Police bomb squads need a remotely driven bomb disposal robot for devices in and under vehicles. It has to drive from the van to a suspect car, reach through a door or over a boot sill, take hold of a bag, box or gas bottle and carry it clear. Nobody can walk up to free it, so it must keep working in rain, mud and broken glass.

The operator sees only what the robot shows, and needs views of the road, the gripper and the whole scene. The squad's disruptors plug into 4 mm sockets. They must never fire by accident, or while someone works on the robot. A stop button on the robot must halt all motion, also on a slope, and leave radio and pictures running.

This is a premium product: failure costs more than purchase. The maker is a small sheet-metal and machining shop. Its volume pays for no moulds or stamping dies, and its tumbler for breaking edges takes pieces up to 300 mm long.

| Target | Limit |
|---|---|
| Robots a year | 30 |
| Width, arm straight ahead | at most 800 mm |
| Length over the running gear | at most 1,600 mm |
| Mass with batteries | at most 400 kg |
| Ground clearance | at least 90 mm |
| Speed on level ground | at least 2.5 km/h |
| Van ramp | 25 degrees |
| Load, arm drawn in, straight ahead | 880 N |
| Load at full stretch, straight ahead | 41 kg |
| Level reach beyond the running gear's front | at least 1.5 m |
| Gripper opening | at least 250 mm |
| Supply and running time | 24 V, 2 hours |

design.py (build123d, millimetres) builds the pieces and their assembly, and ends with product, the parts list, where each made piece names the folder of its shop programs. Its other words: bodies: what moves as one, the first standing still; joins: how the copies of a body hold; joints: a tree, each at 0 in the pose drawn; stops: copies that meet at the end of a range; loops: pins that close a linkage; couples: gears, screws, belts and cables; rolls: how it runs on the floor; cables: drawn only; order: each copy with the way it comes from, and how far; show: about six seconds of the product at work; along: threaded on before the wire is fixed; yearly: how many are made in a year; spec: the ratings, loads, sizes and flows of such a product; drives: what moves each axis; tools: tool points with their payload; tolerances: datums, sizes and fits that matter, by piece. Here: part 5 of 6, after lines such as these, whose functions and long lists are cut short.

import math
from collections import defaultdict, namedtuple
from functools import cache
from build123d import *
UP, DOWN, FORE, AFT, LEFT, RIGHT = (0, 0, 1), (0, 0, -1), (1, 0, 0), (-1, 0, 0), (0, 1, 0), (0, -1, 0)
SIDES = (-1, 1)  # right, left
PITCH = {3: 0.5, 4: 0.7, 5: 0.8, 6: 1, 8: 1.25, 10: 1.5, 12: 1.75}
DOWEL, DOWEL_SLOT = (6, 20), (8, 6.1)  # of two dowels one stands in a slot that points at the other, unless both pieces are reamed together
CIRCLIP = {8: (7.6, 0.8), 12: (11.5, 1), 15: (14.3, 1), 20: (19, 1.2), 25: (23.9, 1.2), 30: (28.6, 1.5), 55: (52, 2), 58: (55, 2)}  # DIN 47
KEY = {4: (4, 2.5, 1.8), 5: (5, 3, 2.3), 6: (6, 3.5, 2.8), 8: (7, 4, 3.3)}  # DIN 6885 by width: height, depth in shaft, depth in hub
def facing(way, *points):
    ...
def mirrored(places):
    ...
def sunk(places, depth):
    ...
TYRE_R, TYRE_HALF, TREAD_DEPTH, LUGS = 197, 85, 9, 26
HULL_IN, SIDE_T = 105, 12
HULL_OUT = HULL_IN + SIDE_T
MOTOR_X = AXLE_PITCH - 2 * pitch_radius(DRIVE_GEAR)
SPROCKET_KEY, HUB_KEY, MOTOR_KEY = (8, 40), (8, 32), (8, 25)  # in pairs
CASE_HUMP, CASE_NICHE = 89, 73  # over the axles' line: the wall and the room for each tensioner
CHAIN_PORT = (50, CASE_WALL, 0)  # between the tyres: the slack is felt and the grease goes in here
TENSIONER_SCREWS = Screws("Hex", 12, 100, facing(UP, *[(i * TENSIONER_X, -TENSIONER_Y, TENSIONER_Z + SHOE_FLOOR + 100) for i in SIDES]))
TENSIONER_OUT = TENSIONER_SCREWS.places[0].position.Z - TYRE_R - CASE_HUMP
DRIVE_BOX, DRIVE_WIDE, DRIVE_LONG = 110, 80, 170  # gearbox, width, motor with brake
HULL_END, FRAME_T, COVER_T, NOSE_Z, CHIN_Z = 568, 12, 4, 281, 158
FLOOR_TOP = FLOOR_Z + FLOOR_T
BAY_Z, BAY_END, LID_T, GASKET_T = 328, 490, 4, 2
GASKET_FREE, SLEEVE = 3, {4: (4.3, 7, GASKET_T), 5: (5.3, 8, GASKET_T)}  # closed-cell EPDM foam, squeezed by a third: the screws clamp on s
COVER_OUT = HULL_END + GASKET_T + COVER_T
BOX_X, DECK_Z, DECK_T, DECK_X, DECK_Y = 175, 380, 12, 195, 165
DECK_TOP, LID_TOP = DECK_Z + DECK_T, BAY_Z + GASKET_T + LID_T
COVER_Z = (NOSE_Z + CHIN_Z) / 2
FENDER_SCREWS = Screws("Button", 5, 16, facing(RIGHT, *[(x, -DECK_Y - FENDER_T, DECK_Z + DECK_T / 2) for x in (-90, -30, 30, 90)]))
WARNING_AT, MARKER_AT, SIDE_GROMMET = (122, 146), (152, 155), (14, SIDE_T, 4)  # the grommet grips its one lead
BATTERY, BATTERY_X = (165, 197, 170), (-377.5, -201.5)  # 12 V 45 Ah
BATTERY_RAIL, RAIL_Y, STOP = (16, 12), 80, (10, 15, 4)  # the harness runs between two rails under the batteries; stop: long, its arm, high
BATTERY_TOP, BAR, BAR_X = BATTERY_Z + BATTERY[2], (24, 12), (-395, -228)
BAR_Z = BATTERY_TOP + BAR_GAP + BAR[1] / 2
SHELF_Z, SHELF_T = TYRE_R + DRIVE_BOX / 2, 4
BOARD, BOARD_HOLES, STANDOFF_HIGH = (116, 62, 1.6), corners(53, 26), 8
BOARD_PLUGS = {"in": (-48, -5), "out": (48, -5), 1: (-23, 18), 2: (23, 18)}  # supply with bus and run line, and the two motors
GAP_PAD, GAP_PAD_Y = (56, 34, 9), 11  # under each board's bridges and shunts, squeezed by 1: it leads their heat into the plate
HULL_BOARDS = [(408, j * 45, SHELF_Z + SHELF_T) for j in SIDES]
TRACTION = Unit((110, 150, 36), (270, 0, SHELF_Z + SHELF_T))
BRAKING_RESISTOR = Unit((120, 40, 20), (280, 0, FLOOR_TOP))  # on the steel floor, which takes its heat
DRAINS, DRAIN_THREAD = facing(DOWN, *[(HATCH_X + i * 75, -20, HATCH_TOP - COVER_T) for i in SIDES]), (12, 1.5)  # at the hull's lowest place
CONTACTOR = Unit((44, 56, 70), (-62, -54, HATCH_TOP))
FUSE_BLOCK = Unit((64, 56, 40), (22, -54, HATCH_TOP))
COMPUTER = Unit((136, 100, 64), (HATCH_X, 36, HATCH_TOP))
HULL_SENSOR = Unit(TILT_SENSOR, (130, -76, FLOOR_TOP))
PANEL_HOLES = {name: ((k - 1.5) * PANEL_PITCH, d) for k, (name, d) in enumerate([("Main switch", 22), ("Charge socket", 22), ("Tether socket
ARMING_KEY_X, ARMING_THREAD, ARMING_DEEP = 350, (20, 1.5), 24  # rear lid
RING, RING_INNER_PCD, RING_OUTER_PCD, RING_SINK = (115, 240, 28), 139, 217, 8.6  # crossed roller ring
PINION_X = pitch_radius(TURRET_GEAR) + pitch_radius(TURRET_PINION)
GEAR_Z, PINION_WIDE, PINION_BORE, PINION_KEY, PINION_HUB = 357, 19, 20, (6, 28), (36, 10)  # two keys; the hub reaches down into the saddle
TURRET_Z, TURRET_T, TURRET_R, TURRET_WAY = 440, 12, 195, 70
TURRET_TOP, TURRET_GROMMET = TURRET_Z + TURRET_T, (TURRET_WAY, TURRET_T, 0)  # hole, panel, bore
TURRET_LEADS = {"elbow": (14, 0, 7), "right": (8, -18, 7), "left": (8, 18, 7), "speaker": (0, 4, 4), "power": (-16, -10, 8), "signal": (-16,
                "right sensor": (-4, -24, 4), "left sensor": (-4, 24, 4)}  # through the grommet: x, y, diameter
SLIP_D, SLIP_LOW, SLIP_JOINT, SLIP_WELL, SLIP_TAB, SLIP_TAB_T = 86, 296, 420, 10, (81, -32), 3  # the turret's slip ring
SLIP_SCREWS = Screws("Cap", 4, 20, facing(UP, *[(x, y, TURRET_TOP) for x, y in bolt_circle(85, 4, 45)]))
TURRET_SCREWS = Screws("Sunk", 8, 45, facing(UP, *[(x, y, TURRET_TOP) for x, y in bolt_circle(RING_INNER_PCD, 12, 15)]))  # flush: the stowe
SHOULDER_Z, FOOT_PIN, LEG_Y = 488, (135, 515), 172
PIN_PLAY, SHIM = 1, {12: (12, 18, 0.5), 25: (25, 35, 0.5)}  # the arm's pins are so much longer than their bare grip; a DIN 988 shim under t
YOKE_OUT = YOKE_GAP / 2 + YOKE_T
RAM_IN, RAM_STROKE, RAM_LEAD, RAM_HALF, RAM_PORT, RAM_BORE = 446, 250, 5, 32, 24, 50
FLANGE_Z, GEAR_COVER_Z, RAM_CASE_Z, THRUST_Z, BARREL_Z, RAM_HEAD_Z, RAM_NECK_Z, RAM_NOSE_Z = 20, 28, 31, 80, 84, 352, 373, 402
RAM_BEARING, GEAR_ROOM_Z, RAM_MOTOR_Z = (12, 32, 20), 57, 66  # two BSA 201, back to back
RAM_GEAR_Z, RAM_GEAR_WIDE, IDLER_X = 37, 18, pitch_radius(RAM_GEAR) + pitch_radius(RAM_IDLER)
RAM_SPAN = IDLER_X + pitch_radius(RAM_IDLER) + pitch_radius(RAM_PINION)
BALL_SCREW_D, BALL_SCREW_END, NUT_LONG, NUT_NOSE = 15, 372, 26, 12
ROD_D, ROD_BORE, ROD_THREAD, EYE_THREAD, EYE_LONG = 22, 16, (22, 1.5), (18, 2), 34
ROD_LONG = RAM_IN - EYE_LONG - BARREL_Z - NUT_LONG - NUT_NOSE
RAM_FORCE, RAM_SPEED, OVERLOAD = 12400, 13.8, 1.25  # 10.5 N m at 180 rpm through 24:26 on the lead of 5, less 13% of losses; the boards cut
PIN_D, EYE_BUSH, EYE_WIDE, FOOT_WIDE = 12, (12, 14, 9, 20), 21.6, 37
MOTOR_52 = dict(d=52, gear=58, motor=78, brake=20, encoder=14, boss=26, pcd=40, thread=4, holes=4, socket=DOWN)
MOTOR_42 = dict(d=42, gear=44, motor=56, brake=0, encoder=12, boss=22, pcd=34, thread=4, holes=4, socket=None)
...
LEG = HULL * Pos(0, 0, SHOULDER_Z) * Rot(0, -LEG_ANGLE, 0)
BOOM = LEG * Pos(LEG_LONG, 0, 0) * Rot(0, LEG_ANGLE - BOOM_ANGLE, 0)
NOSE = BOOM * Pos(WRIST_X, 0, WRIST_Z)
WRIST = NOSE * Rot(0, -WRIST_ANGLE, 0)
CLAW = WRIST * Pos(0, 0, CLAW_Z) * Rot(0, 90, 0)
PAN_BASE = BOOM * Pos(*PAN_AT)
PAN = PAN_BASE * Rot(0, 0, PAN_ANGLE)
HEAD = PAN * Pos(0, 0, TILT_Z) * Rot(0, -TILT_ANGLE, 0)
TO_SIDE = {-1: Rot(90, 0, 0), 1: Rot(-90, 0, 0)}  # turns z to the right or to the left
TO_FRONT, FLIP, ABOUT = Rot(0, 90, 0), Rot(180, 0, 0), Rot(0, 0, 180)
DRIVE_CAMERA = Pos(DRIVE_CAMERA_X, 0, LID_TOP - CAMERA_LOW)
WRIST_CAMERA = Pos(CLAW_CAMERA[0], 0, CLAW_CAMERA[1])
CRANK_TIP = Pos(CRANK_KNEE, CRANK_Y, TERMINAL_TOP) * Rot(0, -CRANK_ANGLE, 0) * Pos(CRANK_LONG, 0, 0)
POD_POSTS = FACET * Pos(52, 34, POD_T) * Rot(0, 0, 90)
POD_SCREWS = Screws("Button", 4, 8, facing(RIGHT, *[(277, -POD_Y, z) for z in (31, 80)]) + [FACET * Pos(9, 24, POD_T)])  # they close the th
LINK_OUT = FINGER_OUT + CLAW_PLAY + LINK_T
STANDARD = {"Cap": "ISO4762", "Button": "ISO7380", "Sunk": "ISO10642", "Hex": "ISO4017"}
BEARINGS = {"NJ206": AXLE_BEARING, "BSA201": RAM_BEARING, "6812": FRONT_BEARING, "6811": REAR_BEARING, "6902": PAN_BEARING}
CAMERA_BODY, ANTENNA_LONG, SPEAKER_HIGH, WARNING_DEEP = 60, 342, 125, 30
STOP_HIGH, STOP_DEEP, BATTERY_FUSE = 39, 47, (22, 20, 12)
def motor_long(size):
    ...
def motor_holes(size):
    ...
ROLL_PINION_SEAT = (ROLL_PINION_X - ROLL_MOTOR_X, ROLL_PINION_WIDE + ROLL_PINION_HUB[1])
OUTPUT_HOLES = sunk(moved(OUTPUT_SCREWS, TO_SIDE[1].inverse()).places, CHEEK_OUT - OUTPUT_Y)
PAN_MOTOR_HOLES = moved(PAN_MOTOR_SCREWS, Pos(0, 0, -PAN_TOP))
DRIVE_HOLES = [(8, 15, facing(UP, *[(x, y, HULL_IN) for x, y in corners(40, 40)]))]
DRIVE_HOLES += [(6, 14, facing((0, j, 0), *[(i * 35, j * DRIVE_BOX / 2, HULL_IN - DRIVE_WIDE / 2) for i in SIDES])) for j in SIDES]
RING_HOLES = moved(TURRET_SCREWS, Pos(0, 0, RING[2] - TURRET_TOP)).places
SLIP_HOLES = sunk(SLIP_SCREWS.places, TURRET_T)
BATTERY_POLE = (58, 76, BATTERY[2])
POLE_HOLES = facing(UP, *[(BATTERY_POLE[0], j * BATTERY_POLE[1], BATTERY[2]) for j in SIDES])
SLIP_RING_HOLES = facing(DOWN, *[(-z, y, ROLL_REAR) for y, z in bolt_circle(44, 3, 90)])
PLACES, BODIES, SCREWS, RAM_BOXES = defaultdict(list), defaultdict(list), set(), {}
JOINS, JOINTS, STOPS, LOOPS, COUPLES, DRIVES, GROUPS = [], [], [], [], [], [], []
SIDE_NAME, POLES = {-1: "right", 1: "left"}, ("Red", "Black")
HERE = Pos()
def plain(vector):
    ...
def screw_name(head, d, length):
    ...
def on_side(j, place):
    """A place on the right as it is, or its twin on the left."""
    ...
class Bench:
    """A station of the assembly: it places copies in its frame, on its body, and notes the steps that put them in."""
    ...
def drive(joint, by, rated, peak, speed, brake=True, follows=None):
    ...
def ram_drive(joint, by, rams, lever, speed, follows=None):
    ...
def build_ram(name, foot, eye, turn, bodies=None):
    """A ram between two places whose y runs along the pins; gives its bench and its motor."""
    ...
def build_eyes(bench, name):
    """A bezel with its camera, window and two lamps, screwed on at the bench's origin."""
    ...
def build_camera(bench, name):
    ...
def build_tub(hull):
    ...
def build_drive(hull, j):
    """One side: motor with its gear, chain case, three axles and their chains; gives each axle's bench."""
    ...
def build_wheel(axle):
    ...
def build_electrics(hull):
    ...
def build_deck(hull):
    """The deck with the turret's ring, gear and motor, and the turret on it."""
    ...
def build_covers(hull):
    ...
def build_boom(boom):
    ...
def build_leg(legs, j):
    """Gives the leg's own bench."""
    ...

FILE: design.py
def build_slide(boom):
    """The telescope's tube with its ram and the wrist's pitch drive, pushed into the boom."""
    slide = boom.aside(body="slide")
    slide.put("Slide tube")
    on_pin = Pos(SLIDE_PIN_X, 0, BOOM_MID)
    mouth = slide.at(Pos(COLLAR_X, 0, BOOM_MID), "boom")
    for kind in ("Slide collar", "Slide wiper"):
        mouth.put(kind, way=FORE, travel=80)
    mouth.screw(WIPER_SCREWS)
    slide.put("Slide collar", on_pin, AFT)
    tray = slide.aside(body="boom")
    tray.put("Cable tray")
    tray.step([tray.place("Energy chain end"), tray.place("Energy chain", body="slide")], FORE)
    tray.screw(FIXED_END_SCREWS)
    slide.mount("cable tray", tray, AFT, 400)
    slide.screw(MOVING_END_SCREWS)
    slide.put("Slide tail", on_pin, AFT, 150)
    ram, by = build_ram("telescope", boom.frame * Pos(*SLIDE_RAM, BOOM_MID), boom.frame * Pos(SLIDE_PIN_X, SLIDE_RAM[1], BOOM_MID), 90, ("boom", "slide"))
    slide.mount("telescope ram", ram, AFT)
    slide.put("Slide pin", on_pin * TO_SIDE[-1], travel=150)
    slide.put("Set screw", *SLIDE_PIN_SCREW, travel=30)
    drive("telescope", by, 4500, 7000, RAM_SPEED)  # its board measures the current, and holds it to these

    box = slide.aside()
    nose = box.at(BOOM.inverse() * NOSE)
    across, axis = nose.at(Rot(0, -WRIST_ANGLE, 0), "wrist"), nose.at(TO_SIDE[1])
    box.dowels(ADAPTER_DOWELS, nose.put("Nose"))
    reducer = [axis.place("Reducer input", body="pitch motor"), across.place("Reducer output", TO_SIDE[1]), axis.place("Reducer case")]
    axis.step(reducer, DOWN, 70)
    cap = axis.aside()
    cap.put("Nose cap")
    shaft = cap.at(Pos(0, 0, CAP_Y), "pitch motor")
    by = cap.at(Pos(0, 0, CAP_Y)).motor("Pitch motor", shaft.body)
    cap.screw(PITCH_MOTOR_SCREWS)
    shaft.key(INPUT_KEY, INPUT_BORE, INPUT_Y - CAP_Y + INPUT_LONG / 2)
    axis.mount("pitch motor", cap, DOWN, 60)
    axis.screw(NOSE_CAP_SCREWS)
    box.put("Nose adapter", way=AFT, travel=100)
    box.screw(ADAPTER_SCREWS)
    slide.mount("wrist gearbox", box, FORE, 100)
    slide.screw(TUBE_SCREWS)
    stay = slide.put("Nose stay", way=RIGHT)
    slide.put("Eye bush", Pos(WRIST_X, -STAY_OUT, WRIST_Z) * TO_SIDE[-1], press=stay)
    slide.screw(STAY_SCREWS)
    boom.mount("slide", slide, FORE, BOOM_END)
    boom.screw(both_sides(COLLAR_SCREWS))
    boom.screw(TRAY_SCREWS)
    boom.pin("Yoke pin", PIN_D, 2 * YOKE_OUT, Pos(*SLIDE_RAM, BOOM_MID) * TO_SIDE[1], [(0, 0, 2 * YOKE_OUT + 6), (0, -120, 0)])
    across.joint("pitch", "slide", LEFT, (WRIST_ANGLE - 40, WRIST_ANGLE + 140))
    shaft.joint(shaft.body, "slide")
    COUPLES.append({"follows": shaft.body, "drive": "pitch", "ratio": -REDUCER_RATIO, "between": reducer[:2], "unit": True})
    drive("pitch", by, 380, 630, 10)  # rated as the reducer is; the motor's 4.5 N m through 160:1 at 70% give 500, and a quarter more at its limit


def build_finger(claw, name):
    finger, links = claw.aside(body=f"{name} finger"), claw.at(body=f"{name} links")
    finger.put("Finger plate")
    for x, z in SPACER_SPOTS:
        finger.put("Finger spacer", Pos(x, 0, z) * TO_SIDE[1])
    jaw = finger.put("Jaw", way=LEFT)
    finger.screw(FINGER_SCREWS)
    finger.put("Finger plate", Pos(0, FINGER_IN + FINGER_OUT, 0), LEFT)
    finger.screw(FINGER_SCREWS._replace(places=mirrored(FINGER_SCREWS.places)))
    pad = finger.put("Jaw pad", way=AFT, glue=jaw)
    claw.mount(finger.body, finger, UP, 60)
    finger = claw.at(body=finger.body)
    finger.pin("Finger pin", CLAW_PIN_D, 2 * FINGER_OUT, Pos(HINGE_PIN[0], 0, HINGE_PIN[1]) * TO_SIDE[-1])
    link = links.put("Claw link", way=RIGHT)
    links.put("Claw link", Pos(0, 2 * LINK_OUT - LINK_T, 0), LEFT)
    for x, z in (LUG_PIN, LINK_PIN):
        JOINS.append([links.pin("Link pin", CLAW_PIN_D, 2 * LINK_OUT, Pos(x, 0, z) * TO_SIDE[-1]), link, "press"])
    finger.at(Pos(HINGE_PIN[0], 0, HINGE_PIN[1])).joint(finger.body, "plunger", LEFT)
    links.at(Pos(LUG_PIN[0], 0, LUG_PIN[1])).joint(links.body, "claw", LEFT)
    LOOPS.append({"between": [links.body, finger.body], "at": claw.point(LINK_PIN[0], 0, LINK_PIN[1]), "axis": claw.way(LEFT)})
    return pad


def build_wrist(wrist):
    """The roll housing with spindle and claw, closed between the cheeks; gives a jaw's pad."""
    claw = Bench(CLAW, "claw")
    fixed, plunger = claw.at(body="wrist"), claw.at(body="plunger")
    spindle = claw.put("Spindle")
    for turn in (HERE, ABOUT):
        claw.put("Claw lug", turn, UP, weld=spindle)
    claw.put("Claw collar", way=DOWN, travel=140)
    front = wrist.aside()
    plate = front.put("Roll plate")
    JOINS.append([front.at(WRIST.inverse() * CLAW).bearing("6812", ROLL_FACE - FRONT_BEARING[2], UP, "claw", press=plate), spindle, "press"])
    claw.mount("roll plate", front, DOWN, 140)
    claw.key(ROLL_KEY, ROLL_GEAR_BORE, ROLL_GEAR_X + 9, [(4, 0, 0), (0, 0, -110)])
    gear = claw.put("Roll gear", way=DOWN, travel=120)
    claw.circlip(spindle, ROLL_GEAR_BORE, ROLL_GEAR_X, DOWN, 100)
    screw = claw.at(Pos(0, 0, GRIP_MOTOR_Z), "grip screw")
    grip = [claw.place("Grip motor", Pos(0, 0, GRIP_MOTOR_Z)), screw.place("Grip screw"), plunger.place("Grip nut")]
    claw.step(grip, DOWN, 200)
    claw.screw(GRIP_MOTOR_SCREWS)
    plunger.put("Plunger", travel=90, glue=grip[2])
    claw.dowels(sunk(GUIDE_PINS, DOWEL[1] / 2), spindle)
    pads = [build_finger(claw.at(turn), name) for turn, name in ((HERE, "lower"), (ABOUT, "upper"))]

    box = wrist.aside()
    housing = box.put("Roll housing")
    seat = box.at(Pos(ROLL_MOTOR_X, ROLL_MOTOR_Y, CLAW_Z) * TO_FRONT)
    shaft = seat.at(body="roll pinion")
    by = seat.motor("Roll motor", shaft.body, travel=140)
    box.screw(ROLL_MOTOR_SCREWS)
    seat.put("Motor seal", Pos(0, 0, ROLL_STEP + 1 - ROLL_MOTOR_X), DOWN, 80, glue=housing)
    start, long = ROLL_PINION_SEAT
    shaft.key(ROLL_PINION_KEY, ROLL_PINION_BORE, start + long / 2)
    pinion = shaft.put("Roll pinion", Pos(0, 0, start))
    shaft.circlip(by[1], ROLL_PINION_BORE, start + long, UP)
    box.dowels(ROLL_DOWELS, housing)
    box.mount("claw", claw, FORE, 130)
    box.screw(ROLL_PLATE_SCREWS)
    rear = box.at(WRIST.inverse() * CLAW)
    JOINS.append([rear.bearing("6811", REAR_BEARING_X, DOWN, "claw", press=housing), spindle, "press"])
    rear.at(body="claw").circlip(spindle, REAR_BEARING[0], REAR_BEARING_X, DOWN, 70)
    rotor = rear.place("Slip ring rotor", body="claw")
    rear.step([rear.place("Slip ring stator"), rotor], DOWN)
    JOINS.append([rotor, spindle, "glue"])
    box.put("Junction box", Pos(JUNCTION_X, WIRE_ROOM_Y + 4, CLAW_Z) * TO_FRONT, AFT, 110, glue=housing)
    cover = box.aside()
    cover.put("Wrist grommet", Pos(ROLL_REAR - REAR_COVER_T, WIRE_ROOM_Y, CLAW_Z) * Rot(0, -90, 0), snap=cover.put("Wrist cover"))
    box.mount("wrist cover", cover, AFT, 30)
    box.screw(REAR_COVER_SCREWS)
    box.screw(SLIP_RING_SCREWS)
    box.put("Terminal box")
    box.screw(TERMINAL_SCREWS)
    box.put("Camera bracket")
    box.screw(BRACKET_SCREWS)
    build_camera(box.at(WRIST_CAMERA), "claw camera")
    for colour, place in zip(POLES * 2, TOP_POSTS):
        box.post(colour, place, 14)
    box.posts(SIDE_POSTS)
    arm = box.aside()
    arm.put("Crank")
    arm.put("Spur", Pos(SPUR_X, CRANK_Y, TERMINAL_TOP), DOWN)
    tip = arm.at(CRANK_TIP)
    tip.put("Sight block", way=DOWN)
    tip.screw(SIGHT_SCREWS)
    tip.put("Sight", Pos(SIGHT_PIVOT[0], 0, SIGHT_PIVOT[1]), LEFT)
    tip.screw(SIGHT_SCREW)
    box.mount("sight", arm, LEFT, 80)
    box.screw(CRANK_SCREWS)

    wrist.put("Pitch hub", TO_SIDE[1])
    cheek = wrist.aside()
    cheek.put("Pitch stub", TO_SIDE[-1], LEFT, press=cheek.put("Cheek right"))
    wrist.mount("right cheek", cheek, RIGHT, 60)
    wrist.mount("roll housing", box, FORE, 150)
    wrist.dowels(CHEEK_DOWELS, housing)
    wrist.put("Cheek left", way=LEFT)
    wrist.screw(both_sides(CHEEK_SCREWS))
    wrist.screw(OUTPUT_SCREWS)
    wrist.screw(both_sides(CHEEK_BLANKS))
    for place in KNOB + mirrored(KNOB):
        wrist.put("Knob", place)
    claw.joint("twist", "wrist")
    shaft.joint(shaft.body, "wrist")
    COUPLES.append({"follows": shaft.body, "drive": "twist", "ratio": -ROLL_GEAR.teeth / ROLL_PINION.teeth, "between": [pinion, gear]})
    drive("twist", by, 55, 69, 42)
    plunger.joint("grip", "claw", UP, (0, GRIP_STROKE), "slide")
    screw.joint(screw.body, "claw")
    STOPS.extend({"joint": "grip", "at": at, "between": pair} for at, pair in ((0, pads), (GRIP_STROKE, grip[1:])))
    COUPLES.append({"follows": screw.body, "drive": "grip", "ratio": -360 / GRIP_LEAD, "between": grip[1:], "unit": True})
    drive("grip", grip[:2], 10000, 12500, 4)  # 680 and 850 N at each pad; no brake: the lead screw locks itself
    return pads[0]


def build_head(boom):
    """The mast and the camera that pans and tilts on it."""
    boom.put("Mast", way=RIGHT)
    boom.screw(MAST_SCREWS)
    for place in sunk(MAST_SCREWS.places, 32 + POD_T):
        boom.put("Lock nut M8", place * FLIP, [(0, 25, 0), (0, 0, 160)])
    base = boom.at(Pos(*PAN_AT))
    base.put("Pan sump")
    base.screw(SUMP_SCREWS)
    for place in PAN_GLANDS:
        base.put("Gland", place)
    top = base.aside()
    top.put("Pan base")
    pan_motor = top.at(Pos(0, 0, PAN_TOP - PAN_WALL)).motor("Pan motor", "pan", shaft=Rot(0, 0, PAN_ANGLE))
    top.screw(PAN_MOTOR_SCREWS)
    base.mount("pan base", top)
    base.screw(PAN_BASE_SCREWS)
    pan = Bench(PAN, "pan")
    pedestal = pan.put("Pedestal")
    disc = pan.put("Pan disc", way=DOWN)
    pan.screw(PEDESTAL_SCREWS)
    block = base.aside()
    housing = block.put("Pan block")
    for z, way in zip(PAN_BEARINGS, (DOWN, UP)):
        JOINS.append([block.bearing("6902", z, way, "pan", press=housing), disc, "press"])
    pan.mount("pan bearings", block, DOWN, 40)
    pan.circlip(disc, PAN_BEARING[0], PAN_BEARINGS[0], DOWN)
    tilt_motor = pan.at(Pos(0, PEDESTAL_HALF - 6, TILT_Z) * TO_SIDE[1] * ABOUT).motor("Tilt motor", "head", travel=130, shaft=Rot(0, 0, -TILT_ANGLE))
    pan.screw(TILT_MOTOR_SCREWS)
    pan.put("Trunnion", Pos(0, -PEDESTAL_HALF, TILT_Z) * TO_SIDE[-1], press=pedestal)
    head = pan.at(PAN.inverse() * HEAD, "head")
    head.put("Head side right", way=RIGHT)
    head.put("Head frame")
    side = head.put("Head side left", Pos(0, 2 * HEAD_HALF + HEAD_SIDE_T, 0), LEFT)
    head.put("Head grommet", Pos(HEAD_WAY[0], HEAD_HALF + HEAD_SIDE_T, HEAD_WAY[1]) * TO_SIDE[1], snap=side)
    head.screw(both_sides(HEAD_SCREWS))
    build_eyes(head.at(Pos(HEAD_LENS[0], 0, HEAD_LENS[1])), "mast camera")
    base.mount("camera head", pan)
    base.screw(PAN_BLOCK_SCREWS)
    pan.joint("pan", "boom", UP, (-180 - PAN_ANGLE, 180 - PAN_ANGLE))
    head.joint("tilt", "pan", RIGHT, (-45 - TILT_ANGLE, 90 - TILT_ANGLE))
    drive("pan", pan_motor, 1.5, 3, 60)  # no brake: the worm locks itself
    drive("tilt", tilt_motor, 3, 5, 30)


def build_pods(boom, floor):
    boom.boards(BOOM_BOARDS, floor)
    boom.unit("Radio", RADIO, travel=160)
    boom.unit("Inclinometer", BOOM_SENSOR, travel=160)
    boom.unit("Pod junction", POD_JUNCTION, travel=160)
    boom.unit("Firing unit", FIRING_UNIT, travel=160)
    boom.screw(both_sides(BLANK_SCREWS))
    boom.screw(both_sides(POD_SCREWS))
    boom.put("Tool rail", way=RIGHT)
    boom.screw(RAIL_SCREWS)
    for j in SIDES:
        boom.put("Plug", Pos(SLIDE_PIN_X + RAM_STROKE, j * BOOM_OUT, BOOM_MID) * TO_SIDE[j])
        boom.posts(on_side(j, POD_POSTS))


def build_lid(boom):
    lid = boom.aside()
    sheet = lid.put("Boom lid")
    lid.put("Lid grommet", LID_GROMMET, snap=sheet)
    for j in SIDES:
        lid.put(f"Pod seal {SIDE_NAME[j]}", way=(1, 0, -1), glue=sheet)
    for kind, spot in (("Antenna", ANTENNA_AT), ("Dome", DOME_AT)):
        lid.put(kind, Pos(*spot, POD_TOP + BOOM_LID_T))
        lid.put("Gland nut M12x1.5", Pos(*spot, POD_TOP) * FLIP)
    boom.mount("boom lid", lid, [(-3, 0, 20), (-100, 0, 0)])  # its two ends are bedded in sealant, which isn't drawn
    boom.screw(BOOM_LID_SCREWS)


def build_arm(turret):
    """Rams, legs and boom on the turret, then all that the boom carries; gives a jaw's pad."""
    motors = {}
    for name, y, eye, body, turn in [("elbow", 0, BOOM * Pos(ELBOW_PIN[0], 0, ELBOW_PIN[1]), "boom", 180)] + [(SIDE_NAME[j], j * LEG_Y, LEG * Pos(ROD_PIN[0], j * LEG_Y, ROD_PIN[1]), "legs", -90 * j) for j in SIDES]:
        foot = Pos(FOOT_PIN[0], y, FOOT_PIN[1])
        ram, motors[name] = build_ram(name, HULL * foot, eye, turn)
        turret.mount(f"{name} ram", ram)
        turret.pin("Yoke pin", PIN_D, 2 * YOKE_OUT, foot * TO_SIDE[1 if y > 0 else -1])
        LOOPS.append({"between": [f"{name} rod", body], "at": plain(eye.position), "axis": turret.way(LEFT)})
    boom = Bench(BOOM, "boom")
    legs = Bench(LEG, "legs", boom.steps)
    floor = build_boom(boom)
    legs.put("Elbow shaft", Pos(LEG_LONG, 0, 0) * TO_SIDE[-1], travel=360)
    for j in SIDES:
        legs.mount(f"{SIDE_NAME[j]} leg", build_leg(legs, j), (0, j, 0))
        legs.put("Elbow cap", Pos(LEG_LONG, j * LEG_OUT, 0) * TO_SIDE[j])
    legs.screw(both_sides(ELBOW_SCREWS))
    arm, legs, boom = boom, Bench(LEG, "legs", turret.steps), Bench(BOOM, "boom", turret.steps)
    legs.mount("arm", arm, FORE, 160)
    for j in SIDES:
        turret.pin("Shoulder pin", SHOULDER_D, 2 * YOKE_OUT, Pos(0, j * LEG_Y, SHOULDER_Z) * TO_SIDE[j])
        legs.pin("Rod pin", PIN_D, LEG_WIDE, Pos(ROD_PIN[0], j * LEG_Y, ROD_PIN[1]) * TO_SIDE[j])
    boom.pin("Yoke pin", PIN_D, 2 * YOKE_OUT, Pos(ELBOW_PIN[0], 0, ELBOW_PIN[1]) * TO_SIDE[-1])
    legs.joint("shoulder", "turret", LEFT, (-18, 82), after={"elbow": -30})
    # The elbow's ram stands on the turret, so its range moves with the shoulder, from -84 to 25 in all; this is the part at the shoulder's 0
    boom.joint("elbow", "legs", LEFT, (-42, 20))
    # The levers change with the pose: both joints are rated at the shortest in their range, the elbow's being twice as long at mid stroke.
    # Beyond that the boom only stows, and the controller keeps 85 mm of lever, away from dead centre
    ram_drive("shoulder", motors["right"], 2, 86, 6.4)  # the left ram's motor runs in step and gives half
    ram_drive("elbow", motors["elbow"], 1, 111, 3.7, "shoulder")
    build_slide(boom)
    build_pods(boom, floor)
    build_head(boom)
    build_lid(boom)
    return build_wrist(Bench(WRIST, "wrist", turret.steps))


def build_robot():
    """Gives the steps, each wheel's joint with its tyre, and the pad that carries the load."""
    hull = Bench(HULL, "hull")
    build_tub(hull)
    axles = {name: axle for j in SIDES for name, axle in build_drive(hull, j).items()}
    build_electrics(hull)
    build_covers(hull)
    turret = build_deck(hull)
    wheels = [[name, build_wheel(axle)] for name, axle in axles.items()]
    for side in (hull, hull.at(ABOUT)):
        side.put("Fender", way=RIGHT, travel=200)
        side.screw(FENDER_SCREWS)
    return hull.steps, wheels, build_arm(turret)


STEPS, WHEELS, LOAD_PAD = build_robot()


# ================================================================ pieces
DARK, BRIGHT, STAINLESS = "#33363a paint", "aluminium", "stainless steel"
ALLOY, SHEET, STRONG_ALLOY, MILD, TOUGH, FREE_STAINLESS, BRONZE, ACETAL = "aluminium 6061-T6", "aluminium 5052-H32", "aluminium 7075-T6", "structural steel S355", "alloy steel 42CrMo4", "stainless steel 303", "phosphor bronze", "acetal (POM)"
MADE = {
    (ALLOY, DARK): ["Cross member", "Lid sill", "Chain case", "Cartridge", "Camera guard", "Leg right", "Leg left", "Leg cover", "Boom side right", "Boom side left", "Boom floor", "Boom roof",
                    "Cross tube", "Elbow clevis", "Boom lug", "Boom rib", "Mast rib", "Tray ledge", "Pod bar", "Tool rail", "Nose adapter", "Nose", "Nose cap", "Nose stay", "Pitch hub", "Cheek right", "Cheek left", "Roll housing", "Roll plate", "Terminal box",
                    "Camera housing", "Mast", "Pan sump", "Pan base", "Pedestal", "Head frame", "Head side right", "Head side left", "Turret hub"],
    (ALLOY, "black anodised aluminium"): ["Slide tube"],
    (SHEET, DARK): ["Front cover", "Rear cover", "Front lid", "Rear lid", "Fender", "Pod wall right", "Pod wall left", "Boom lid", "Cable tray", "Wrist cover", "Camera bracket", "Sunshade"],
    (ALLOY, BRIGHT): ["Hub cap", "Battery bar", "Motor saddle", "Ram foot", "Ram case", "Gear cover", "Ram barrel", "Ram head", "Lashing plate", "Elbow cap", "Slide tail", "Claw collar", "Bezel", "Pan block", "Pan disc", "Sight block", "Sight", "Jaw"],
    (SHEET, BRIGHT): ["Rim half", "Shelf", "Crank"],
    (STRONG_ALLOY, BRIGHT): ["Finger plate"],
    (MILD, DARK): ["Hull side right", "Hull side left", "Hull floor", "End frame", "Nose plate", "Battery rail", "Battery stop", "Belly hatch", "Deck", "Turret plate", "Turret cheek", "Turret lug"],
    (MILD, "zinc steel"): ["Hub", "Wheel weight", "Axle spacer", "Thrust plate"],
    (MILD, "nickel"): ["Spindle", "Claw lug"],
    (TOUGH, "steel"): ["Axle", "Drive gear", "Turret gear", "Turret pinion", "Roll gear", "Roll pinion"],
    (FREE_STAINLESS, STAINLESS): ["Shoulder pin", "Ram eye", "Elbow shaft", "Spur", "Finger spacer"],
    ("stainless steel 304", STAINLESS): ["Ram rod", "Claw link"],
    (TOUGH, "zinc steel"): ["Yoke pin", "Slide pin"],
    (TOUGH, "black steel"): ["Pitch stub"],
    (TOUGH, "yellow zinc"): ["Rod pin", "Link pin", "Finger pin"],
    (BRONZE, "bronze"): ["Ram piston", "Plunger"],
    (ACETAL, "black plastic"): ["Tensioner", "Slide collar", "Trunnion", "Post plate"],
    ("foam", "black rubber"): ["Lid gasket", "Cover gasket", "Hatch gasket", "Battery pad"],
    ("rubber NBR", "black rubber"): ["Jaw pad", "Slide wiper", "Ram bumper"],
    ("FR4", "green plastic"): ["Bridge board"],
}


def thread(male, d, pitch, start, end):
    return {"male": male, "d": d, "pitch": pitch, "from": [0, 0, start], "to": [0, 0, end]}


def tapped(d, depth, places):
    return [{"male": False, "d": d, "pitch": PITCH[d], "from": plain(p.position), "to": plain((p * Pos(0, 0, -depth)).position)} for p in places]


def bought(name, material, finish, grams, *threads, **more):
    return {"bought": name, "material": material, "finish": finish, "grams": grams, **({"threads": list(threads)} if threads else {}), **more}


def motor_pieces(kind, name, size, grams, shaft_grams, *shaft_threads, shaft=None):
    holes = tapped(size["thread"], 3 * size["thread"], facing(UP, *[(x, y, 0) for x, y in motor_holes(size)]))
    return {kind: bought(name, "steel", "black steel", grams, *holes), shaft or f"{kind} shaft": bought(name, "steel", "steel", shaft_grams, *shaft_threads)}


def bearing_pieces(number, kind, grams):
    name = "{} {}, {} x {} x {}".format(kind, number, *BEARINGS[number])
    return {f"Bearing {number} {ring} ring": bought(name, "bearing steel", "ground steel", round(share * grams, 1)) for ring, share in (("outer", 0.65), ("inner", 0.35))}


def bush_piece(size, grams):
    return bought("flanged composite bush {} x {} x {}, flange {}".format(*size), "mild steel strip with sintered bronze and PTFE lining", "tin-plated steel", grams)


RAM_SHAFT_THREAD = thread(True, 8, 1, RAM_GEAR_Z - 5, RAM_GEAR_Z + 1)
DRIVE_MOTOR = "right-angle gear motor 24 V 750 W brushless, 70:1 gearbox, 43 rpm, 150 N m, spring brake, encoder"
BALL_SCREW = "ball screw and nut 15 x 5, thread 292 long, round nut with M22x1.5 nose, 12 kN dynamic, 21 kN static"
GRIP_MOTOR = "planetary gear motor 42 mm with thrust bearing, lead screw Tr14x3 and nut, 24 V 150 W, 80 rpm, 10 kN, encoder, flying lead"
PITCH_GEAR_MOTOR = "right-angle gear motor 50 mm, 24 V 200 W, 267 rpm, 4.5 N m, spring brake, absolute encoder, IP65"
REDUCER = "strain wave reducer, sealed high-torque unit 40 with crossed roller output, 160 to 1, 382 N m, 841 N m peak"
TURRET_SLIP_RING = "slip ring 86 mm, 24 V: 2 ways of 30 A, 6 of 15 A, 40 of 2 A"
TURRET_RING = "sealed and bolted crossed roller bearing 115 x 240 x 28, static 135 kN"
PAN_MOTOR = "worm gear motor 24 V 10 rpm, 1.5 N m, 46 x 36, absolute encoder"
STOP_BUTTON = "emergency stop button 22 mm, 30 mm head, twist release, 4 NC, sealed"
SLIP_RING = "slip ring, 24 V: 2 ways of 10 A, 6 of 2 A"
ENERGY_CHAIN = f"energy chain 30 x 10 inside, radius {CARRIER_R}, {CARRIER_LINKS} links of {CARRIER_PITCH}, end brackets with strain relief and M3 inserts"
BOUGHT = {
    "Tyre": bought("X-tread tyre 16 x 6.50-8, foam filled", "rubber", "black rubber", 6500),
    "Sprocket": bought("sprocket 10B-1, 16 teeth, bore 30, two keyways 8", "steel C45", "steel", 400),
    "Axle chain": bought("roller chain 10B-1, simplex, 80 pitches, riveted endless", "steel", "grey steel", 1200),
    "Energy chain": bought(ENERGY_CHAIN, "pa6", "black plastic", 50, *tapped(3, 8, sunk(MOVING_END_SCREWS.places, TUBE_WALL))),
    "Energy chain end": bought(ENERGY_CHAIN, "pa6", "black plastic", 5, *tapped(3, 8, sunk(FIXED_END_SCREWS.places, TRAY_T))),
    "Drive motor": bought(DRIVE_MOTOR, "aluminium and steel", "black paint", 9335, *[t for holes in DRIVE_HOLES for t in tapped(*holes)]),
    "Drive motor shaft": bought(DRIVE_MOTOR, "steel", "steel", 165),
    "Turret ring outer": bought(TURRET_RING, "bearing steel", "black steel", 3971),
    "Turret ring inner": bought(TURRET_RING, "bearing steel", "black steel", 2829, *tapped(TURRET_SCREWS.d, RING[2], RING_HOLES)),
    "Turret slip stator": bought(TURRET_SLIP_RING, "aluminium", "black paint", 1300),
    "Turret slip rotor": bought(TURRET_SLIP_RING, "aluminium", "black paint", 500, *tapped(SLIP_SCREWS.d, 12, SLIP_HOLES)),
    **motor_pieces("Turret motor", "planetary gear motor 80 mm, 24 V 90 W, 7 rpm, 75 N m, spring brake, absolute encoder", MOTOR_80, 4200, 80),
    **motor_pieces("Ram motor", "planetary gear motor 52 mm, 24 V 250 W, 180 rpm, 10.5 N m, spring brake, absolute encoder, IP65", MOTOR_52, 1650, 25, RAM_SHAFT_THREAD),
    **motor_pieces("Pitch motor", PITCH_GEAR_MOTOR, MOTOR_52, 1650, 30),
    "Reducer case": bought(REDUCER, "aluminium and steel", "black steel", 2100),
    "Reducer output": bought(REDUCER, "steel", "steel", 1100, *tapped(OUTPUT_SCREWS.d, 17, OUTPUT_HOLES)),
    "Reducer input": bought(REDUCER, "steel", "steel", 300),
    **motor_pieces("Roll motor", "planetary gear motor 42 mm, 24 V 60 W, 16 rpm, 25 N m, spring brake, encoder, IP65", MOTOR_42_BRAKED, 900, 20),
    **motor_pieces("Grip motor", GRIP_MOTOR, MOTOR_42, 720, 95, shaft="Grip screw"),
    "Grip nut": bought(GRIP_MOTOR, "bronze", "bronze", 40, thread(True, *ROD_THREAD, GRIP_NUT_Z, GRIP_NUT_Z + GRIP_NUT_LONG)),
    **motor_pieces("Tilt motor", "planetary gear motor 32 mm, 24 V 5 W, 5 rpm, 3 N m, spring brake, absolute encoder, flying lead", MOTOR_32, 290, 5),
    "Pan motor": bought(PAN_MOTOR, "zinc and steel", "zinc steel", 190, *tapped(3, 8, sunk(PAN_MOTOR_HOLES.places, 0))),
    "Pan motor shaft": bought(PAN_MOTOR, "steel", "steel", 4),
    "Ball screw": bought(BALL_SCREW, "bearing steel", "bright steel", 440, RAM_SHAFT_THREAD),
    "Ball nut": bought(BALL_SCREW, "bearing steel", "grey steel", 140, thread(True, *ROD_THREAD, BARREL_Z + NUT_LONG, BARREL_Z + NUT_LONG + NUT_NOSE)),
    "Ram gear": bought("spur gear module 1.25, 26 teeth, 18 wide, hardened, D-bore 10", "steel C45", "steel", 110),
    "Ram pinion": bought("spur gear module 1.25, 24 teeth, 18 wide, hardened, D-bore 10", "steel C45", "steel", 92),
    "Ram idler": bought("spur gear module 1.25, 25 teeth, 18 wide, hardened, bore 12", "steel C45", "steel", 100),
    "Idler bush": bought("wrapped composite bush 10 x 12 x 20", "mild steel strip with sintered bronze and PTFE lining", "tin-plated steel", 5),
    "Idler pin": {"bought": "ISO2338 10x35"},
    **bearing_pieces("NJ206", "cylindrical roller bearing", 205),
    **bearing_pieces("BSA201", "matched pair of 60 degree ball screw support bearings, 21 kN static,", 80),
    **bearing_pieces("6812", "sealed ball bearing", 105),
    **bearing_pieces("6811", "sealed ball bearing", 83),
    **bearing_pieces("6902", "sealed ball bearing", 16),
    "Eye bush": bush_piece(EYE_BUSH, 4),

    "Shoulder bush": bush_piece(SHOULDER_BUSH, 19),
    "Elbow bush": bush_piece(ELBOW_BUSH, 48),
    "Rod bush": bought("wrapped composite bush 22 x 25 x 12", "mild steel strip with sintered bronze and PTFE lining", "tin-plated steel", 10),
    "Rod wiper": bought("rod wiper 22 x 28 x 4, nbr", "rubber", "black rubber", 2),
    "Hub seal": bought("rotary shaft seal 35 x 62 x 7, type A, nbr", "rubber", "black rubber", 30),
    "V-ring": bought("V-ring seal VS-180, nbr", "rubber", "black rubber", 55),
    "Motor seal": bought("sealing ring 40 x 46 x 6, nbr", "rubber", "black rubber", 3),
    **{f"Pod seal {side}": bought("self-adhesive foam strip 4 x 3, closed-cell EPDM, 700 long", "foam", "black rubber", 2) for side in SIDE_NAME.values()},
    **{f"Circlip {d}": bought(f"shaft circlip DIN 471 {d} x {t}, groove {floor} x {t + 0.1:.1f}", "spring steel", "blackened spring steel", round(t * d * d / 450, 1)) for d, (floor, t) in CIRCLIP.items()},
    **{f"Key {w}x{long}": bought(f"parallel key DIN6885 A {w} x {KEY[w][0]} x {long}, steel C45", "steel C45", "bright steel", round(w * KEY[w][0] * long * 0.0075, 1))
       for w, long in (SPROCKET_KEY, HUB_KEY, MOTOR_KEY, PINION_KEY, ROLL_KEY, ROLL_PINION_KEY, INPUT_KEY)},
    **{screw_name(head, d, length): {"bought": f"{STANDARD[head]} M{d}x{length}", "finish": "black steel" if (head, d, length) == NOSE_CAP_SCREWS[:3] else STAINLESS} for head, d, length in sorted(SCREWS)},
    "Thin nut M8x1": {"bought": "ISO4035 M8x1"},
    "Lock nut M8": {"bought": "ISO7040 M8"},
    "Nut M12": {"bought": "ISO4035 M12"},
    "Gland nut M12x1.5": {"bought": "ISO4035 M12x1.5"},
    "Set screw": {"bought": "ISO4026 M6x10"},
    "Knob": bought("knurled screw M6 x 10, stainless", "stainless steel", STAINLESS, 24, thread(True, 6, 1, 0, -9)),
    **{f"{name} grommet": bought("rubber grommet, hole {}, panel {}, bore {}".format(*size), "rubber", "black rubber", size[0] / 8)
       for name, size in (("Side", SIDE_GROMMET), ("Lid", LID_GROMMET_SIZE), ("Floor", FLOOR_GROMMET))},
    **{f"{name} grommet": bought("rubber grommet for several leads, hole {}, panel {}".format(*size), "rubber", "black rubber", size[0] / 5)
       for name, size in (("Wrist", WRIST_GROMMET), ("Head", HEAD_GROMMET))},
    **{f"{name} grommet": bought("blind rubber grommet, hole {}, panel {}".format(*size), "rubber", "black rubber", 28) for name, size in (("Turret", TURRET_GROMMET), ("Chain", CHAIN_PORT))},
    **{f"Sleeve M{d}": bought("spacer sleeve {} x {} x {}".format(*size), "stainless steel", STAINLESS, 0.4) for d, size in SLEEVE.items()},
    **{f"Shim {d}": bought("shim ring DIN 988 {} x {} x {}".format(*size), "stainless steel", STAINLESS, round(d * d / 330, 1)) for d, size in SHIM.items()},
    "Washer M10": {"bought": "ISO7089 M10", "finish": STAINLESS},
    "Panel nut": bought("panel nut M22x1.5, 27 across flats, 4 high", "brass", "nickel", 8, thread(False, 22, 1.5, 0, 4)),
    "Breather": bought("membrane vent plug M12x1.5, IP67", "pa6", "black plastic", 3, thread(True, 12, 1.5, 0, -6)),
    "Drain plug": bought("one-way drain plug M12x1.5, 15 across flats", "brass", "nickel", 7, thread(True, *DRAIN_THREAD, 0, -COVER_T)),
    "Battery fuse": bought("terminal fuse 32 V 175 A, M6", "ceramic and copper", "black plastic", 30, thread(True, 6, 1, 0, -8)),
    "Pod junction": bought("potted junction box, 8 sockets, 24 V 10 A", "plastic and brass", "black plastic", 70),
    "Junction box": bought("potted junction box, 7 sockets, 24 V 10 A", "plastic and brass", "black plastic", 35),
    "Dowel": {"bought": "ISO2338 6x20"},
    "Gland": {"bought": "GLAND M12", "finish": "nickel"},
    "Standoff": bought("male-female hexagon standoff M3 x 8 + 4, 5.5 across flats, brass", "brass", "brass", 1.7, thread(True, 3, 0.5, 0, -SHELF_T), thread(False, 3, 0.5, STANDOFF_HIGH, STANDOFF_HIGH - 6)),
    "Thermal pad": bought("thermal gap pad {} x {} x {}, ultra-soft silicone, 6 W/mK, insulating, one face adhesive".format(*GAP_PAD), "silicone", "grey rubber", 55),
    "Plug": bought("blanking plug M16x1.5, brass, hexagon socket 8", "brass", "brass", 18, thread(True, 16, 1.5, 0, -7)),
    "Battery": bought("sealed lead battery 12 V 45 Ah with handle", "lead and ABS", "black plastic", 14500, *tapped(6, 11, POLE_HOLES)),
    "Contactor": bought("contactor 24 V 200 A, coil 24 V 3 W", "plastic and copper", "black plastic", 480),
    "Fuse block": bought("fuse block 32 V with minus bar and electronic fuses, reset by the main switch: 150 A for the drives, 3 x 25 A for the arm, 10 A for the controls, 20 A for the charger", "plastic and copper", "black plastic", 220),
    "Computer": bought("vehicle computer 24 V 25 W with video switch, RS-485, CAN and lamp outputs", "aluminium", "black paint", 1100),
    "Traction controller": bought("two-channel brushless motor controller 24 V, 2 x 80 A, safe torque off, brake outputs fed from its stop input, brake chopper, CAN", "aluminium", "black paint", 750),
    "Braking resistor": bought("braking resistor 0.68 ohm, 200 W, 1.2 kW for 10 s, in an aluminium case", "aluminium", "aluminium", 230),
    "Radio": bought("data and video radio 24 V 8 W", "aluminium", "black paint", 330),
    "Firing unit": bought("potted firing unit 24 V 2 W, 5 isolated channels, each shunted by its relay until armed and fired, RS-485", "aluminium", "black paint", 140),
    "Arming switch": bought("key switch 24 V 2 A, two poles, key free only at safe, M20x1.5, IP67", "brass", "nickel", 45, thread(True, *ARMING_THREAD, 0, -10)),
    "Inclinometer": bought("inclinometer 24 V 0.3 W, RS-485", "aluminium", "black paint", 20),
    "Main switch": bought("battery switch 24 V 200 A, M22", "plastic and copper", "red plastic", 90, thread(True, 22, 1.5, 0, -8)),
    "Charge socket": bought("charging socket 24 V 15 A with cap, M22", "brass", "black plastic", 45, thread(True, 22, 1.5, 0, -8)),
    "Tether socket": bought("tether socket, 8 ways, with cap, M22", "brass", "black plastic", 45, thread(True, 22, 1.5, 0, -8)),
    "Stop button": bought(STOP_BUTTON, "pa6", "red plastic", 23, thread(True, 22, 1.5, -0.5, -13)),
    "Stop contacts": bought(STOP_BUTTON, "pa6", "grey plastic", 28),
    "Warning lamp": bought("LED warning lamp 24 V 1 W, red, M22", "pc", "red plastic", 25, thread(True, 22, 1.5, 0, -DECK_T)),
    "Marker lamp": bought("LED marker lamp 24 V 0.5 W, M10", "pc", "white plastic", 6, thread(True, 10, 1.5, 0, -DECK_T)),
    "Speaker": bought("talk-back speaker with microphone 24 V 10 W, M10 stud", "aluminium", "black paint", 420, thread(True, 10, 1.5, 0, -TURRET_T)),
    "Antenna": bought("whip antenna 2.4 GHz, M12 mount", "plastic and brass", "black rubber", 90, thread(True, 12, 1.5, 0, -11)),
    "Dome": bought("low-profile video antenna, M12 mount", "plastic and brass", "#4a5d78 plastic", 70, thread(True, 12, 1.5, 0, -11)),
    "Camera": bought("colour camera 24 V 2 W in M30x1.5 barrel, IP67", "aluminium and glass", "black plastic", 85, thread(True, *LENS_THREAD, -0.5, -24)),
    "Camera window": bought("glass window 38 x 3", "glass", "clear", 8.5),
    "Lamp": bought("LED spot lamp 24 V 3 W, M20x1.5", "aluminium and pc", "#e8e4d4 plastic", 14, thread(True, *LAMP_THREAD, 0, -10)),
    **{f"{colour} post{part}": bought(f"insulated binding post 4 mm, brass core in a {colour.lower()} polyamide body M8x1, 16 A", *rest) for colour in POLES
       for part, rest in (("", ("pa6", f"{colour.lower()} plastic", 3, thread(True, 8, 1, 0, -8))), (" core", ("brass", "brass", 4)))},
    "Slip ring stator": bought(SLIP_RING, "aluminium", "black plastic", 45, *tapped(3, 5, SLIP_RING_HOLES)),
    "Slip ring rotor": bought(SLIP_RING, "plastic and brass", "black plastic", 20),
}
PLANNED_THREADS = {
    "Ram piston": [thread(False, *ROD_THREAD, BARREL_Z + NUT_LONG, BARREL_Z + NUT_LONG + 2 * NUT_NOSE)],
    "Ram rod": [thread(True, *ROD_THREAD, 0, 16), thread(False, *EYE_THREAD, ROD_LONG, ROD_LONG - 24)],
    "Ram eye": [thread(True, *EYE_THREAD, -EYE_LONG - 20, -EYE_LONG - 4)],
    "Spur": [thread(True, 6, PITCH[6], 1.5, CRANK_T)],
    "Chain case": tapped(TENSIONER_SCREWS.d, CASE_HUMP - CASE_NICHE, sunk(TENSIONER_SCREWS.places, TENSIONER_OUT)),
    "Crank": tapped(6, CRANK_T, facing(UP, (SPUR_X, CRANK_Y, TERMINAL_TOP + CRANK_T))),
}
PIECES = {name: {"folder": name.lower().replace(" ", "_"), "material": material, "finish": finish, **({"threads": PLANNED_THREADS[name]} if name in PLANNED_THREADS else {})} for (material, finish), names in MADE.items() for name in names}


# ================================================================ wiring
ON = {body: Bench(frame, body) for body, frame in (("hull", HULL), ("turret", HULL), ("legs", LEG), ("boom", BOOM), ("slide", BOOM), ("wrist", WRIST), ("claw", CLAW), ("pan", PAN), ("head", HEAD))}


def lay(bench, *points):
    """Points (x, y, z) or (x, y, z, direction) of a cable on one link."""
    bench = ON.get(bench, bench)
    return [[bench.body, bench.point(*p[:3]), bench.way(Vector(p[3]).normalized()) if len(p) > 3 else None] for p in points]


def cable(d, *runs, finish="black rubber"):
    through = [point for run in runs for point in run]
    for before, point, after in zip(through, through[1:], through[2:]):
        point[2] = point[2] or plain(((Vector(point[1]) - Vector(before[1])).normalized() + (Vector(after[1]) - Vector(point[1])).normalized()).normalized())
    return {"d": d, "finish": finish, "through": through}


def socket(unit, x, y, way):
    return (unit.at[0] + x, unit.at[1] + y, unit.at[2] + unit.size[2] - 4, way)


def plug(board, name, way):
    return (board[0] + BOARD_PLUGS[name][0], board[1] + BOARD_PLUGS[name][1], board[2] + STANDOFF_HIGH + BOARD[2], way)


def pole(k, j, way):
    return (BATTERY_X[k] + (1 - 2 * k) * BATTERY_POLE[0], j * BATTERY_POLE[1], BATTERY_TOP + 4.5, way)


OVER_BARS, IN_DUCT, RED = BAR_Z + BAR[1] / 2 + 6, FLOOR_TOP + BATTERY_RAIL[1] / 2, "red rubber"
RAM_SOCKET, PITCH_SOCKET = RAM_MOTOR_Z + motor_long(MOTOR_52) - 6, WRIST_X - PITCH_MOTOR["long"] + 6
ROLL_SOCKET, SWITCH_Y = ROLL_MOTOR_X - motor_long(MOTOR_42_BRAKED) + 6, -PANEL_HOLES["Main switch"][0]


def under_batteries(lane):
    """Down behind the batteries, along the duct between their rails, and up in front of them."""
    return lay("hull", (-498, lane, IN_DUCT + 40, DOWN), (-458, lane, IN_DUCT, FORE), (-128, lane, IN_DUCT, FORE), (-96, lane, IN_DUCT + 32, UP), (-96, lane, 206, UP))


def from_panel(part, depth, lane, aside=0):
    """From a part in the rear cover to the middle of the hull."""
    return lay("hull", (depth - COVER_OUT, aside - PANEL_HOLES[part][0], COVER_Z, FORE)) + under_batteries(lane)


def to_slip_ring(d, lead, *runs):
    x, y, _ = TURRET_LEADS[lead]
    return cable(d, *runs, lay("hull", (x, y, SLIP_LOW - 8, UP), (x, y, SLIP_LOW, UP)))


def from_slip_ring(d, lead, *runs):
    x, y, _ = TURRET_LEADS[lead]
    return cable(d, lay("turret", (x, y, TURRET_Z - SLIP_WELL, UP), (x, y, TURRET_TOP + 3, UP)), *runs)


def to_turret(board, channel, lead):
    """From a board in the hull, aft over the traction controller and under the slip ring."""
    x, y, d = TURRET_LEADS[lead]
    lane = math.copysign(MOTOR_80["d"] / 2 + 22 - abs(y) / 2, y)
    return to_slip_ring(d, lead, lay("hull", plug(board, channel, UP), (335, lane, 316, AFT), (215, lane, 306, AFT), (PINION_X, lane, 286, (-1, 0, -0.3)), (x + 36, (lane + y) / 2, 258)))


def up_ram(name, x=42, y=0):
    """From beside a ram's foot pin, where its swing asks no slack, along the motor and over into its socket."""
    ram = Bench(RAM_BOXES[name], f"{name} ram" if name != "telescope" else "boom")
    return lay(ram, (RAM_SPAN + x if x else 10, 1.1 * y, 30, UP), (RAM_SPAN + x, y, RAM_MOTOR_Z + 40, UP), (RAM_SPAN + x, y, RAM_SOCKET + 10, UP), (RAM_SPAN + x / 2, y / 2, RAM_SOCKET + 31, (-x, -y, 0)),
               (RAM_SPAN, 0, RAM_SOCKET + 10, DOWN), (RAM_SPAN, 0, RAM_SOCKET, DOWN))


def trunk(j):
    """From the turret through a leg's channel, and round a loop between the legs, which keeps slack with the elbow wide open, into a pod."""
    return (lay("turret", (-24, j * 50, 520))
            + lay("legs", (LEG_WAYS[0] - 32, j * (LEG_IN - 28), CHANNEL_Z - 4, (1, j, 0)), (LEG_WAYS[0], j * (LEG_IN + 3), CHANNEL_Z - 4, (1, j, 0)), (LEG_WAYS[0] + 50, j * (LEG_Y + 7), CHANNEL_Z - 8, FORE),
                  (LEG_WAYS[1] - 50, j * (LEG_Y + 7), CHANNEL_Z - 4, FORE), (LEG_WAYS[1], j * (LEG_IN + 3), CHANNEL_Z, (1, -j, 0)), (LEG_WAYS[1] + 10, j * 54, 42), (LEG_WAYS[1] + 54, j * 44, 44))
            + lay("boom", (POD_WAY[0], j * POD_WAY[1], BOOM_FLOOR - 30, UP), (POD_WAY[0], j * POD_WAY[1], 20, UP)))


def to_leg_sensor(j):
    return (lay("turret", (-12, j * 70, 520))
            + lay("legs", (LEG_WAYS[0], j * (LEG_IN + 3), CHANNEL_Z + 4, (1, j, 0)), (LEG_SENSOR_X - 70, j * (LEG_Y + 8), CHANNEL_Z + 4, FORE), (LEG_SENSOR_X - 20, j * (LEG_Y + 8), CHANNEL_Z + 2, FORE),
                  (LEG_SENSOR_X, j * (LEG_IN + LEG_SKIN + 5), CHANNEL_Z, (1, -j, 0))))


def into_slide(start, lane, y):
    """Along the tray, round the energy chain, and in a half turn on the tube's floor to its right side. These leads are of the kind made for energy chains."""
    lane += CARRIER_Y
    run = lay("boom", *start, (TRAY_START - 6, lane, CARRIER_HIGH, FORE), (LOOP_X, lane, CARRIER_HIGH, FORE), (LOOP_X + CARRIER_R, lane, CARRIER_LOW + CARRIER_R, DOWN), (LOOP_X, lane, CARRIER_LOW, AFT))
    turn = MOVING_END - CARRIER_END[0] - 6
    return run + lay("slide", (MOVING_END, lane, CARRIER_LOW, AFT), (turn, lane, CARRIER_LOW, AFT), (turn - (lane - y) / 2, (lane + y) / 2, CARRIER_LOW, RIGHT), (turn, y, CARRIER_LOW, FORE), (FIXED_END, y, CARRIER_LOW, FORE))


def to_wrist(lead, y):
    """From the tube over the pitch motor, round the axis with slack for its range, and into the wrist's junction."""
    run = lay("slide", (PITCH_SOCKET - 60, SLIDE_WAY[0] + y, SLIDE_WAY[1]), *[(x, SLIDE_WAY[0] + y, SLIDE_WAY[1], FORE) for x in (TUBE_END - 50, ADAPTER_FACE + 6)], (WRIST_X - 10, y - 40, 72, FORE), (WRIST_X + 62, y - 62, 34))
    return run + lay("wrist", (74, y - 66, 46)) + [[body, point, [-c for c in way]] for body, point, way in from_wrist(lead)[::-1]]


def from_wrist(lead):
    z, y, _ = WRIST_LEADS[lead]
    return lay("wrist", (JUNCTION_X, WIRE_ROOM_Y + y, CLAW_Z + z, AFT), (ROLL_REAR - 3, WIRE_ROOM_Y + y, CLAW_Z + z, AFT))


def to_deck(j, y, target):
    """From the computer, out through the hull's side and up to a part in the deck."""
    return lay("hull", socket(COMPUTER, 40, y, UP), (70, 60 * j + y, 300), (WARNING_AT[0], j * (HULL_IN - 16), BAY_Z, (0, j, 0)), (WARNING_AT[0], j * (HULL_OUT + 3), BAY_Z, (0, j, 0)), (*target, UP))


def across_pods(x, z, start, *ends):
    """From the left pod over the telescope's ram into the right one."""
    return lay("boom", start, (x, BOOM_OUT, z, RIGHT), (x, -BOOM_OUT, z, RIGHT), *ends)


def over_loop(x, start):
    """From the firing unit, through the mast's rib and over the telescope's leads into the left pod."""
    return [start, (MAST_RIB_X, -112, 44, AFT), (x, -BOOM_OUT, 66, (0, 1, 0.6)), (x, 0, 94, LEFT), (x, BOOM_IN, 76, LEFT), (x + 14, 104, 70)]


def to_post(j, i):
    start = socket(FIRING_UNIT, -6 * j, 6 * i, UP)
    run = over_loop(346 + 4 * i, start) + [(420, 112, 40 + 10 * i, FORE)] if j > 0 else [start]
    return lay("boom", *run, (452, j * 104, 34 + 10 * i, FORE)) + lay(Bench(BOOM * on_side(j, POD_POSTS), "boom"), (i * POST_PITCH / 2, 0, -11, UP))


def to_lamp(eye, j):
    """From a camera's barrel along the groove in the bezel."""
    return lay(eye, (-11, j * 12.2, 5.6, (1, j * 0.9, 0.4)), (-3, j * 16.6, 6.8, (1, j * 0.5, 0.1)), (3, j * 25, LAMP_AT[1], (0, j, 0)), (2.5, j * (LAMP_AT[0] - 6), LAMP_AT[1], (0, j, 0)), (BEZEL_T - 15, j * LAMP_AT[0], LAMP_AT[1], FORE))


PAN_BOX, LID_HOLE = Bench(PAN_BASE, "boom"), Bench(BOOM * LID_GROMMET, "boom")
DRIVE_EYE, CLAW_EYE, MAST_EYE = Bench(HULL * DRIVE_CAMERA, "hull"), Bench(WRIST * WRIST_CAMERA, "wrist"), Bench(HEAD * Pos(HEAD_LENS[0], 0, HEAD_LENS[1]), "head")
CAMERA_BACK = BEZEL_T - WINDOW[1] - 2 - CAMERA_BODY

# Rails, all 24 V: two batteries in series -> 175 A fuse on the plus pole -> main switch -> contactor -> fuse block, whose minus bar is the return of all.
#   drives, 150 A, behind the contactor: traction controller -> both drive motors (63 A peak each), by three phase cores of 10 mm2 and one lead for brake, Hall sensors and encoder.
#     Its chopper puts what the motors feed back into the braking resistor, from 30 V.
#   arm, 3 x 25 A, behind the contactor: five bridge boards, two motors each. A shunt measures each motor's current: the board holds it to the value set for that motor
#     (which sets the claw's grip, and weighs the load), and a comparator cuts at 13 A. Each motor's lead has 2 x 1.5 mm2 on two contacts a pole, and six thin cores for brake and encoder.
#     First fuse: hull board for the right and left ram. Second: hull board for elbow ram and turret.
#     Third, through the slip ring and the power trunk in the right leg: boom boards for pan and tilt; telescope and grip; pitch and roll. Two of the large motors run at a time.
#   controls, 10 A, from the contactor's input stud: computer -> drive camera, deck lamps, speaker, hull and leg inclinometers, RS-485 to the hull boards, CAN to the traction controller;
#     through the signal trunk in the left leg and the pod's junction -> radio, boom inclinometer, RS-485 to the boom boards and the firing unit, mast and claw cameras.
#   charger, 20 A, onto the same stud: it charges with the main switch on and the stop button pressed.
#   The stop button has four contacts on the controls' rail. The first opens the contactor's coil, which cuts drives and arm.
#     The second opens the run line, a core of the boards' supply leads that feeds every brake's coil and enables every bridge, so the brakes close even while a load drives its motor.
#     The third lies in series with the arming key's switch, whose own lead and screened pair in the signal trunk are the firing unit's only supply.
#     The fourth, by a lead of its own, feeds the traction controller's stop input, which alone supplies its gate drivers and both wheel brakes' coils:
#     the wheel brakes close without software, even while a slope drives the motors and keeps the controller's bus alive.
#   All leads from the rear cover run in the duct under the batteries; over the bars lie only the batteries' own leads and those of the lid's key.
#   firing: the unit's five isolated channels -> five pairs of terminals, by screened leads of their own. Without supply its relays short each pair.
# Leads of 9 mm and the phase cores are single cores; each of the others holds all the cores of its load, plus and minus
CABLES = [
    cable(9, lay("hull", pole(0, 1, FORE), pole(1, 1, FORE))),
    cable(9, lay("hull", (BATTERY_X[0] + BATTERY_POLE[0] - BATTERY_FUSE[0] / 2, -BATTERY_POLE[1], BATTERY_TOP + 7, AFT), (BAR_X[0] + 14, -72, OVER_BARS, AFT), (-432, -52, OVER_BARS, (-1, 0.6, 0)), (-482, 12, 268, (0, 0.5, -1)),
                 (40 - COVER_OUT, SWITCH_Y - 5, COVER_Z, AFT)), finish=RED),
    cable(9, from_panel("Main switch", 40, 60, 5), lay("hull", (-84, 8, 256, RIGHT), (-70, -48, 206, DOWN), socket(CONTACTOR, -8, 6, DOWN)), finish=RED),
    cable(9, lay("hull", socket(CONTACTOR, 8, 0, UP), (-23, -54, 209, FORE), (8, -54, 178, DOWN), socket(FUSE_BLOCK, -14, 0, DOWN)), finish=RED),
    cable(5, lay("hull", socket(CONTACTOR, -8, -6, UP), (-28, -72, 254, FORE), socket(FUSE_BLOCK, -14, -11, DOWN)), finish=RED),
    cable(9, lay("hull", pole(1, -1, (-1, -0.6, 0.3)), (-306, -95, 314, AFT), (BAR_X[0] + 14, -95, OVER_BARS, AFT), (-436, -94, OVER_BARS - 2, AFT), (-488, -86, 266)), under_batteries(-64),
          lay("hull", (-40, -58, 262, FORE), (22, -43, 196, DOWN), socket(FUSE_BLOCK, 0, 11, DOWN))),
    cable(9, lay("hull", socket(FUSE_BLOCK, 15, 0, UP), (90, -74, 284), (180, -70, 304, FORE), (240, -45, 320), socket(TRACTION, 10, -24, (1, 0, -1))), finish=RED),
    cable(9, lay("hull", socket(FUSE_BLOCK, 15, 11, UP), (50, 30, 262), (110, 72, 284), (180, 70, 304, FORE), (240, 45, 320), socket(TRACTION, 10, 24, (1, 0, -1)))),
    *[cable(d, lay("hull", socket(TRACTION, 24 - 12 * k, j * (10 + 9 * k), UP), (232, j * y, 312, AFT), (172, j * y, 296), (146, j * y, 246, DOWN), (MOTOR_X - DRIVE_BOX / 2 - DRIVE_LONG, j * y, TYRE_R + 8, FORE)))
      for j in SIDES for k, (d, y) in enumerate([(7, 52), (7, 61), (7, 70), (6, 79)])],
    cable(6, from_panel("Charge socket", 28, 30), lay("hull", (-44, -6, 244), (10, -43, 186, DOWN), socket(FUSE_BLOCK, -12, 11, DOWN))),
    cable(5, from_panel("Tether socket", 28, -12), lay("hull", (-75, 7, 232), (-54, 26, 204, DOWN), socket(COMPUTER, -40, -10, DOWN))),
    cable(6, from_panel("Stop button", STOP_DEEP, -34, 4), lay("hull", (-79, -50, 230), (-62, -67, 204, DOWN), socket(CONTACTOR, 0, -13, DOWN))),
    cable(5, from_panel("Stop button", STOP_DEEP, -48, -4), lay("hull", (-30, -68, 290, FORE), (90, -58, 300, FORE), (186, -38, 304, FORE), (225, -34, 307, FORE), socket(TRACTION, -26, -34, DOWN))),
    cable(7, lay("hull", socket(TRACTION, -30, -4, UP), (214, -12, 314, AFT), (186, -16, 270, DOWN), (186, -14, 222, DOWN), (216, -6, 186, FORE), socket(BRAKING_RESISTOR, -32, 0, DOWN))),
    cable(4, lay("hull", (-ARMING_KEY_X, 0, LID_TOP - 18, AFT), (BAR_X[0], -12, OVER_BARS, AFT), (-440, -20, OVER_BARS - 2, AFT), (-482, -50, 262, DOWN), (STOP_DEEP - COVER_OUT, -PANEL_HOLES["Stop button"][0] + 6, COVER_Z, AFT))),
    to_slip_ring(4, "signal", lay("hull", (-ARMING_KEY_X, 4, LID_TOP - 18, AFT), (BAR_X[0], 20, OVER_BARS, AFT), (-436, 34, OVER_BARS - 2, AFT), (-474, 34, 266, DOWN)), under_batteries(12)),
    cable(3, lay("hull", socket(COMPUTER, 36, -20, UP), (70, -40, 214), (112, -72, 186), socket(HULL_SENSOR, 0, 0, DOWN))),
    cable(5, lay("hull", socket(FUSE_BLOCK, 0, 0, UP), (28, -20, 236, LEFT), socket(COMPUTER, 20, -20, DOWN))),
    cable(4, lay("hull", socket(COMPUTER, -30, -20, UP), (-54, -14, 236, RIGHT), socket(CONTACTOR, 0, 13, DOWN))),
    cable(7, lay("hull", socket(FUSE_BLOCK, 16, -11, UP), (90, -94, 278), (200, -96, 300, FORE), (340, -90, 305), plug(HULL_BOARDS[0], "in", DOWN))),
    cable(7, lay("hull", socket(FUSE_BLOCK, 7, 4, UP), (40, 40, 246), (100, 92, 272), (200, 95, 300, FORE), (340, 86, 305), plug(HULL_BOARDS[1], "in", DOWN))),
    cable(4, lay("hull", plug(HULL_BOARDS[0], "out", UP), (454, -7, 308, LEFT), plug(HULL_BOARDS[1], "out", DOWN))),
    cable(4, lay("hull", socket(COMPUTER, 30, 20, UP), (90, 84, 296, FORE), (200, 84, 310, FORE), (340, 78, 314), plug(HULL_BOARDS[1], "in", DOWN))),
    cable(4, lay("hull", socket(COMPUTER, 30, 10, UP), (90, 56, 296, FORE), (200, 36, 304, FORE), socket(TRACTION, -26, 34, DOWN))),
    cable(5, lay("hull", plug(HULL_BOARDS[1], 1, UP), (335, 8, 312, AFT), (215, 8, 302, AFT), (178, 0, 250, DOWN), (160, 0, 170), (PINION_X + MOTOR_80["d"] / 2 - 2, 0, 152, AFT))),
    cable(4, to_deck(1, -16, (*WARNING_AT, DECK_TOP - WARNING_DEEP))),
    cable(3, lay("hull", (WARNING_AT[0] + 5, WARNING_AT[1], DECK_TOP - WARNING_DEEP, DOWN), (140, 151, 349, FORE), (*MARKER_AT, 364, UP), (*MARKER_AT, DECK_TOP - 18, UP))),
